**Hand-over after customer visit: flexible connector for vacuum lines**

The customer builds coating and heat-treatment plant. Between pump and chamber he fits rigid 150 mm pipe pieces. They pass pump vibration to the chamber, and every small pipe error means rework. He wants a short flexible connector with an ISO-K 63 clamp flange at each end, to drop into the same gap.

**Volume and price:** 1,000 a year. A mid-priced catalogue item: cost matters, but a leak costs him more.

**Fit**
- Free length 150 mm face to face, within 1.5 mm.
- Flanges to ISO 1609: 95 mm across, 12 mm thick, centering recess 70.0 to 70.2 mm by 4.5 mm deep.
- Four claws hook into a seat 90 mm across, 10 mm behind each face. For 20 mm behind that seat, keep everything but the flange's own rim within an 80 mm circle.
- Some ports are bolted: the rim must also hold the 3 mm round-wire ring of a loose ISO-F collar, centred 5 mm behind the face.
- Clear bore no smaller than his 60 mm pipe.

**Movement, one at a time**
- 15 mm shorter, 8 mm longer, 10° bend each way, 3 mm sideways.
- A fitter must shorten it 10 mm by hand with no more than 100 N.
- Full travel is rare. Warm-up moves it a little each day, and the pump shakes it constantly.
- Both pipes are anchored. The anchors take 550 N.

**Service**
- High vacuum to 1e-7 mbar, leak rate under 1e-9 mbar l/s.
- Purged at up to 0.4 bar above atmosphere, in any permitted position.
- Air, nitrogen, argon, dry exhaust. Baked at 150 °C, where the line's seals stop. Rinsed and dried between jobs.

**Our side:** a normal vacuum-fittings works with milling, turning, sheet work, tube bending, several kinds of welding, cleaning and leak testing. Outside suppliers cover castings, forgings, pressings, forming, mouldings, plating and stock metal.

**Design reasoning**

## What the gap and the claws leave

The claws need the space from 10 to 30 mm behind each sealing face, outside an 80 mm circle. Of the 150 mm, only the middle 90 mm is free for anything larger. Any folds wider than that circle must fit there.

The load cases are:
- 1 bar from outside at full vacuum, at any point of the travel
- 0.4 bar from inside during a purge, straight or bent
- 15 mm of squeeze and 8 mm of stretch
- a 100 N hand force over 10 mm, so at most 10 N/mm
- a pull of at most 550 N on the anchors, including the spring force when stretched

High vacuum and the 150 °C bake rule out a rubber or plastic wall. Everything is bare metal, with no sliding seal.

## Choosing the flexible part and its ends

| Choice | Taken | Alternative | Why it loses |
|---|---|---|---|
| Bellows | one formed, folded tube | stack of edge-welded discs | about two welds per fold, some 30 leak paths; its shorter build earns nothing in a fixed 150 mm |
| Fold diameter | 84 mm folds, held clear of the claws by rigid ends | 78 mm folds running from flange to flange | stiffer, and too close to the claws, see below |
| Rigid end | tube welded to a flange | flange and tube turned in one | about 0.63 kg of chips per end from turning 95 mm bar down to 63.5 mm over 20.3 mm |
| End of the bellows | trimmed fold wall, edge welded to a collar | straight cuff over the tube | a long lap open to the vacuum, which traps gas and rinse water |

The 78 mm folds would be 8.5 mm high over 126 mm of length. In 0.2 mm wall they need up to 141 N for the 10 mm fitting squeeze. A thinner wall would soften them, but it would lie 1 mm inside the claws' 80 mm circle, where a slip of a claw or spanner dents it.

## Sizing the folds

The folds are 61 mm inside, just clear of the tube bore, and 84 mm outside. That ratio of 1.38 is near the 1.4 that forming allows. The wall of each fold is 11.5 mm high.

**Travel.** Our rule for formed folds is 20% squeeze and 10% stretch of the formed length. The 8 mm stretch therefore needs at least 80 mm. I take 84 mm in 14 pitches of 6 mm, which gives 16.8 mm and 8.4 mm. A softer bellows of 94 mm and 16 folds would fit too, but bent 10° it would bear only about 0.35 bar of purge with the usual 2.25 margin against buckling. The two half crests at the ends are trimmed off. That leaves 13 whole crests and 81.4 mm between the lips.

**Wall.**
- Treated as a flat strip held at both edges, a 0.2 mm wall sees 0.1 × 11.5² / (2 × 0.2²) = 165 MPa under vacuum. The round folds bring this to an estimated 135 MPa. Annealed 304 yields at 210 MPa.
- A 0.15 mm wall would see about 240 MPa and yield.
- The rate at 0.2 mm is at most 1.7 × 193,000 × 72.5 × 0.2³ / 11.5³ = 125 N/mm per fold, or 9.2 N/mm over 13.6 folds. Thinning in forming brings it to about 6.3 N/mm.
- A 0.25 mm wall would roughly double that and miss the hand force.

So the wall is one ply of 0.2 mm.

## Joining 0.2 mm to a solid end

A thin fold wall welded straight to a thick tube would burn away before the tube melts. A turned collar makes the step.

- Its seat is 76 mm across and takes the 75.8 mm lip. A rim 0.5 mm wide and 0.4 mm high stands round the seat and melts down over the lip, so no filler is needed.
- Its back tapers to a 1 mm edge, which keeps the heat at the weld.
- The lip rests on a land about 2 mm wide. In squeeze the land carries the lip; without it the fold wall would hinge on the weld.
- Inside the land the collar is cut back 2 mm, so rinse water and gas can get out.

At 77 mm across, the collar stays inside the claws' 80 mm circle.

## Keeping weld heat off the sealing face

The neck is 63.5 × 1.65 mm vacuum tube. A turned end of 62.5 mm bottoms in a 62.6 mm socket in the flange. The weld runs round the bore at that joint, 8.5 mm behind the sealing face and 4 mm behind the recess floor. Welding from the vacuum side closes the socket gap off from the vacuum.

## Materials and processes

Everything is stainless steel 304. Like metals fuse without filler, and bare 304 suits the dry gases and the bake.

| Piece | Count | Process | What it asks of the shape |
|---|---|---|---|
| Flange | 2 | turned from hollow bar in two chuckings | sealing face, recess and bore cut together; 0.5 mm inside corners |
| Neck | 2 | stock tube, both ends turned in one chucking | square, burr-free ends |
| Collar | 2 | turned from hollow bar in one chucking | seat and bore true to each other |
| Bellows | 1 | strip rolled and seam welded, hydroformed, lips trimmed on the lathe | one ply, equal folds |

Two thousand of each end piece a year suit CNC turning. Castings or forgings would still need every sealing and welding face turned. We buy tube and hollow bar, and have the bellows formed outside; its lips are trimmed on our lathes. Centering rings, O-rings and claws belong to the line.

## Welding from the inside out

1. Degrease the pieces and leak test the bellows.
2. Push a collar onto each neck, against its shoulder. TIG weld the flush end faces, then brush and rinse.
3. Set each bellows lip in its collar, clamp it between split copper chills and melt the rim over it by micro-plasma. The flanges are still off, so the torch has room.
4. Push on the flanges until the necks bottom.
5. Hold the faces parallel in a jig and TIG weld both bore seams.
6. Clean, dry, helium test and cap.

## Check against the brief

| Target | Verdict |
|---|---|
| Length 150 ± 1.5 mm | 150 nominal; tolerance to be measured after welding |
| ISO-K 63 flange and recess | met: 95 × 12 mm, recess 70.1 × 4.5 mm, claw seat 90 mm across and 10 mm behind the face |
| ISO-F wire ring | met: groove of 1.5 mm radius, 5 mm behind the face |
| 20 mm claw room | met: 27.4 mm from seat to first crest, about 26.4 mm at full squeeze |
| Bore 60 mm | 60.2 mm in the necks; a weld bead may stand only 0.1 mm proud, to be gauged |
| 15 mm squeeze, 8 mm stretch | squeeze met by the forming rule: 16.8 mm. Stretch not shown: the rule gives 8.4 mm, but the edge welds yield at an estimated 8.2; their stress must be worked out in detail before release. Life at full travel to be tested |
| 10° bend | met: 0.175 × 72.5 / 2 = 6.3 mm of stretch at the folds, under 8.4; rated 10° and no more, for the sake of the purge |
| 3 mm sideways | not shown: 3 × 72.5 × 3 / 81.4 = 8.0 mm of stretch at the folds, under 8.4 but too near the edge welds' 8.2, so it waits for the same calculation |
| 10 mm by hand, 100 N | met: 9.2 × 10 = 92 N at most |
| Anchor pull 550 N | met: 4,128 mm² × 0.1013 MPa = 418 N, plus at most 74 N of spring at full stretch |
| 0.4 bar purge | straight, met: 0.34π × 6.3 / 81.4 = 0.083 MPa, or 0.83 bar with the usual 2.25 margin. Bent 10°, not shown: r = 0.175 × 72.5 / (0.175 × 72.5 + 0.3 × 81.4) = 0.34 cuts this by 1 − 1.822r + 1.348r² − 0.529r³ = 0.51, to 0.42 bar with that margin, on an estimated 6.3 N/mm; the formed bellows must measure at least 6. Shifted sideways: to be tested |
| 1e-7 mbar, leak under 1e-9 mbar l/s | to be tested with helium |
| Daily warm-up, constant pump vibration | life to be tested; the folds' natural frequency to be worked out against the pump's speed, and the vibration reaching the chamber measured |
| Dry gases, rinsing | bare 304 suits the gases, and rinse water if low in chloride, which the customer must confirm; drying of the folds and of the 2 mm lap under each lip to be tested |
| 150 °C bake | 304 bears the heat, but its yield falls to about 155 MPa. Missed at full travel: the edge welds would see at least 210 × 6.3 / 8.2 = 161 MPa bent, and more stretched or shifted. The lip joint must be strengthened, or the customer asked to accept less travel in a bake; the travel then allowed in a bake is to be tested |
| Mid-range cost | not costed |

**Weak spots, all open**
- At full bend the purge has only 0.02 bar in hand above the 0.4 bar, by estimate. Neither the bend nor the purge rating may be raised.
- At 8.2 mm stretch under vacuum the edge weld just reaches yield, by estimate, and in a bake it does so sooner. The stretch is therefore rated at 8 mm, and that must not be raised. Nor may the 3 mm sideways, which stretches the end folds as much.
- A full squeeze under vacuum takes the fold surfaces to an estimated 480 MPa, past annealed yield. Full travel is rare, but the life needs a cycle test.
- Nothing stops over-stretching, and the bellows must not be twisted. The anchored pipes set the limits; the customer has yet to say whether they keep within the rated travel.

design.py (build123d, millimetres) builds the pieces and their assembly, and ends with product, the parts list, where each made piece names the folder of its shop programs. Its other words: bodies: what moves as one, the first standing still; joins: how the copies of a body hold; joints: a tree, each at 0 in the pose drawn; holds_by: the pair that keeps a setting, or hand, or load; flexible: thin and springy; springs: their two ends; order: each copy with the way it comes from, and how far; show: about six seconds of the product at work; stands: false if it is held, hung or bolted down; mounted: what a wall, door or bench holds; flexes: a piece that bends as the hinge; part_of: the larger machine; yearly: how many are made in a year; spec: the ratings, loads, sizes and flows of such a product; turn: leaves its place by turning.

FILE: design.py
from math import radians, tan

from build123d import *


MATERIAL = "stainless steel 304"
LENGTH = 150  # face to face, at rest
BORE = 60.2  # as in 2.5 inch vacuum tube
CHAMFER = 0.5
EDGE_BREAK = 0.3
CORNER_R = 0.5  # turned inside corners

# Flange: ISO-K 63 to ISO 1609
FLANGE_D = 95
FLANGE_T = 12
RECESS_D = 70.1  # ISO 1609: 70 +0.2, takes the centering ring
RECESS_DEPTH = 4.5
CLAW_SEAT_D = 90  # ISO-K claws hook behind the rim round this seat
CLAW_SEAT_DEPTH = 2
RING_GROOVE_R = 1.5  # takes the retaining ring of an ISO-F collar
RING_GROOVE_Z = 5
SOCKET_D = 62.6  # centres the neck
SOCKET_DEPTH = 1.5

# Neck: a length of 2.5 inch vacuum tube
NECK_D = 63.5
SPIGOT_D = SOCKET_D - 0.1  # at both ends, for flange and collar
SPIGOT_L = 2

# Collar: a turned weld ring between neck and bellows
COLLAR_D = 77
HUB_D = 65  # the back tapers from here to a thin edge
EDGE_T = 1
SEAT_D = 76  # centres and rounds the bellows' lip
SEAT_DEPTH = 0.4  # its rim is melted down over the lip in place of filler
LAND_D = 72  # the lip lies on a land from here outward, which takes the squeeze off the weld
RELIEF_D = 66  # leaves the rest of the lip open to rinsing and pumping
RELIEF_DEPTH = 2

# Bellows: one ply, hydroformed into U folds. The half crests at its ends are trimmed off,
# which leaves 13 whole crests and, beyond each end root, a flank as the weld lip.
FORMED_L = 84  # longer would be softer, and short of margin against buckling when purged and bent
CREST_D = 84
ROOT_D = 61
FOLDS = 14
PITCH = FORMED_L / FOLDS
FOLD_R = PITCH / 4  # crests and roots; the shop's die plates leave them flatter
FLANK_ANGLE = 3
PLY = 0.2  # about 135 MPa in the folds under full vacuum
LIP_D = SEAT_D - 0.2  # turned to size; the seat shrinks a little when the neck is welded in

# Rated movements, each on its own; the axial rate is 6.3 N/mm with the ply thinned by forming, 9.2 at most
SQUEEZE = 0.2 * FORMED_L
STRETCH = 8  # the folds would bear 0.1 * FORMED_L, the edge welds a little less
BEND = 10  # degrees each way, at the full purge pressure

CLAW_SEAT_Z = FLANGE_T - CLAW_SEAT_DEPTH
SOCKET_Z = CLAW_SEAT_Z - SOCKET_DEPTH
FLANK_SLOPE = tan(radians(FLANK_ANGLE))
MEAN_D = (CREST_D + ROOT_D) / 2
LIP_Z = round(FOLD_R - PLY / 2 - FLANK_SLOPE * (LIP_D - MEAN_D) / 2, 1)
CREST_Z = PITCH - FOLD_R - PLY / 2
LAND_RISE = round(FLANK_SLOPE * (SEAT_D - LAND_D) / 2, 1)
SEAT_Z = SPIGOT_L + RELIEF_DEPTH
COLLAR_T = SEAT_Z + SEAT_DEPTH
BELLOWS_Z = (LENGTH - FORMED_L) / 2
COLLAR_Z = BELLOWS_Z + LIP_Z - SEAT_Z
NECK_L = COLLAR_Z + SPIGOT_L - SOCKET_Z
AXIS_Z = FLANGE_D / 2


def rims(builder, *places):
    """The circular edges at the given (diameter, z)."""
    circles = builder.edges().filter_by(GeomType.CIRCLE)
    return [min(circles, key=lambda edge: abs(2 * edge.radius - d) + abs(edge.arc_center.Z - z)) for d, z in places]


def make_flange():
    """Sealing face on z = 0, back toward +z."""
    with BuildPart() as flange:
        with BuildSketch():
            Circle(FLANGE_D / 2)
        extrude(amount=FLANGE_T)
        # Bore and recess for the centering ring
        with Locations(Rot(180, 0, 0)):
            CounterBoreHole(BORE / 2, RECESS_D / 2, RECESS_DEPTH)
        # Socket and claw seat
        with Locations((0, 0, FLANGE_T)):
            CounterBoreHole(SOCKET_D / 2, CLAW_SEAT_D / 2, CLAW_SEAT_DEPTH, FLANGE_T - SOCKET_Z)
        # Groove round the rim
        with Locations((0, 0, RING_GROOVE_Z)):
            Torus(FLANGE_D / 2, RING_GROOVE_R, mode=Mode.SUBTRACT)
        chamfer(rims(flange, (FLANGE_D, 0), (FLANGE_D, FLANGE_T)), CHAMFER)
        chamfer(rims(flange, (RECESS_D, 0), (CLAW_SEAT_D, FLANGE_T), (SOCKET_D, CLAW_SEAT_Z)), EDGE_BREAK)
        fillet(rims(flange, (RECESS_D, RECESS_DEPTH), (CLAW_SEAT_D, CLAW_SEAT_Z), (SOCKET_D, SOCKET_Z)), CORNER_R)
    return flange.part


def make_neck():
    """Flange end on z = 0, collar end toward +z."""
    with BuildPart() as neck:
        with BuildSketch():
            Circle(SPIGOT_D / 2)
        extrude(amount=NECK_L)
        # The tube's full wall between the spigots
        with BuildSketch(Plane.XY.offset(SPIGOT_L)):
            Circle(NECK_D / 2)
        extrude(amount=NECK_L - 2 * SPIGOT_L)
        Hole(BORE / 2)
        chamfer(rims(neck, (SPIGOT_D, 0)), CHAMFER)  # clears the socket's corner
    return neck.part


def make_collar():
    """Back on z = 0, seat toward +z."""
    with BuildPart() as collar:
        with BuildSketch(Plane.XZ):
            Polygon((0, 0), (HUB_D / 2, 0), (COLLAR_D / 2, COLLAR_T - EDGE_T), (COLLAR_D / 2, COLLAR_T), (0, COLLAR_T),
                    align=None)
        revolve(axis=Axis.Z)
        # Relief, land and seat
        with BuildSketch(Plane.XZ):
            Polygon((0, SPIGOT_L), (RELIEF_D / 2, SPIGOT_L), (LAND_D / 2, SEAT_Z + LAND_RISE), (SEAT_D / 2, SEAT_Z),
                    (SEAT_D / 2, COLLAR_T), (0, COLLAR_T), align=None)
        revolve(axis=Axis.Z, mode=Mode.SUBTRACT)
        Hole(SOCKET_D / 2)
    return collar.part


def make_bellows():
    """One end of the formed length on z = 0, the other toward +z."""
    with BuildPart() as bellows:
        with BuildSketch(Plane.XZ):
            Polygon((ROOT_D / 2, 0), (LAND_D / 2, LIP_Z + LAND_RISE), (LIP_D / 2, LIP_Z), (LIP_D / 2, CREST_Z),
                    (CREST_D / 2, CREST_Z), (CREST_D / 2, FORMED_L / 2), (ROOT_D / 2, FORMED_L / 2), align=None)
        revolve(axis=Axis.Z)
        fillet(rims(bellows, (CREST_D, CREST_Z)), FOLD_R)
        mirror(about=Plane.XY.offset(FORMED_L / 2))
    return bellows.part


if __name__ == "__main__":
    flange, neck, collar, bellows = make_flange(), make_neck(), make_collar(), make_bellows()
    near = Location((0, 0, AXIS_Z), (-90, 0, 0))
    far = Location((0, LENGTH, AXIS_Z), (90, 0, 0))
    assembly = Compound(children=[
        near * flange,  # Flange-1
        far * flange,  # Flange-2
        near * Pos(0, 0, SOCKET_Z) * neck,  # Neck-1
        far * Pos(0, 0, SOCKET_Z) * neck,  # Neck-2
        near * Pos(0, 0, COLLAR_Z) * collar,  # Collar-1
        far * Pos(0, 0, COLLAR_Z) * collar,  # Collar-2
        near * Pos(0, 0, BELLOWS_Z) * bellows,  # Bellows-1
    ])

product = {
    "name": "Flexible vacuum bellows ISO-K 63",
    "yearly": 1000,
    "pieces": {
        "Flange": {"folder": "flange", "material": MATERIAL, "finish": "stainless"},
        "Neck": {"folder": "neck", "material": MATERIAL, "finish": "stainless"},
        "Collar": {"folder": "collar", "material": MATERIAL, "finish": "stainless"},
        "Bellows": {"folder": "bellows", "material": MATERIAL, "finish": "stainless", "flexible": True},
    },
    "bodies": {"chamber end": ["Flange-1", "Neck-1", "Collar-1", "Bellows-1"], "pump end": ["Flange-2", "Neck-2", "Collar-2"]},
    "joins": [
        # TIG welds on the flush end faces, from the vacuum side
        ["Collar-1", "Neck-1", "weld"],
        ["Collar-2", "Neck-2", "weld"],
        # Micro-plasma edge welds round the collars' rims, between split copper chills; the beads are not drawn
        ["Bellows-1", "Collar-1", "weld"],
        ["Bellows-1", "Collar-2", "weld"],
        # TIG welds round the bore, from the vacuum side; the beads are not drawn
        ["Neck-1", "Flange-1", "weld"],
        ["Neck-2", "Flange-2", "weld"],
    ],
    # The folds are guide and spring at once; the pipework moves the end and limits its travel.
    # It bends alike in every plane through its axis, and also shifts 3 mm sideways; one plane is listed
    "joints": [{
        "name": "flex", "type": "turn-slide", "on": "chamber end", "moves": "pump end",
        "at": [0, LENGTH / 2, AXIS_Z], "axis": [0, 1, 0], "about": [0, 0, 1],
        "range": {"slide": [-SQUEEZE, STRETCH], "turn": [-BEND, BEND]},
        "flexes": "Bellows-1", "holds_by": "load",
    }],
    "springs": [{
        "copy": "Bellows-1",
        "from": ["chamber end", [0, BELLOWS_Z + LIP_Z, AXIS_Z]],
        "to": ["pump end", [0, LENGTH - BELLOWS_Z - LIP_Z, AXIS_Z]],
    }],
    "order": [
        {"group": "near end", "steps": [{"put": ["Neck-1"]}, {"put": ["Collar-1"], "from": [0, 1, 0], "travel": COLLAR_T}]},
        {"group": "far end", "steps": [{"put": ["Neck-2"]}, {"put": ["Collar-2"], "from": [0, -1, 0], "travel": COLLAR_T}]},
        {"put": ["Bellows-1"]},
        {"put": ["@near end"], "from": [0, -1, 0], "travel": NECK_L},
        {"put": ["@far end"], "from": [0, 1, 0], "travel": NECK_L},
        {"put": ["Flange-1"], "from": [0, -1, 0], "travel": FLANGE_T},
        {"put": ["Flange-2"], "from": [0, 1, 0], "travel": FLANGE_T},
    ],
    "show": [
        {"move": {"flex.slide": -SQUEEZE}, "seconds": 1},
        {"move": {"flex.slide": STRETCH}, "seconds": 1.5},
        {"move": {"flex.slide": 0}, "seconds": 0.5},
        {"move": {"flex.turn": BEND}, "seconds": 0.8},
        {"move": {"flex.turn": -BEND}, "seconds": 1.4},
        {"move": {"flex.turn": 0}, "seconds": 0.8},
    ],
    "stands": False,
    "mounted": ["Flange-1"],  # Flange-2 is clamped too, to the anchored pipe that moves it
    "part_of": "vacuum line",
    "spec": {
        "size": [FLANGE_D, LENGTH, FLANGE_D],
        "grams": 880,
        "mates": [
            ["Flange-1", "ISO-K63 flange", [0, 0, AXIS_Z], [0, -1, 0]],
            ["Flange-2", "ISO-K63 flange", [0, LENGTH, AXIS_Z], [0, 1, 0]],
        ],
        "vacuum": ["Flange-1", "Neck-1", "Collar-1", "Bellows-1", "Collar-2", "Neck-2", "Flange-2"],
        "meets": ["air", "N2", "Ar"],
        "mbar": 1e-8,
        "bar": 0.4,  # above the atmosphere, straight or bent
        "bake_c": 150,  # with FKM seals
        "range_c": [-196, 300],  # the metal alone
        "flows": [{"of": "air", "bar": 0.4, "in": [0, SOCKET_Z, AXIS_Z], "out": [0, LENGTH - SOCKET_Z, AXIS_Z], "bore": 60}],
        "loads": [{"in": "Bellows-1", "bar": 1}],  # under vacuum this bar presses from outside
    },
}
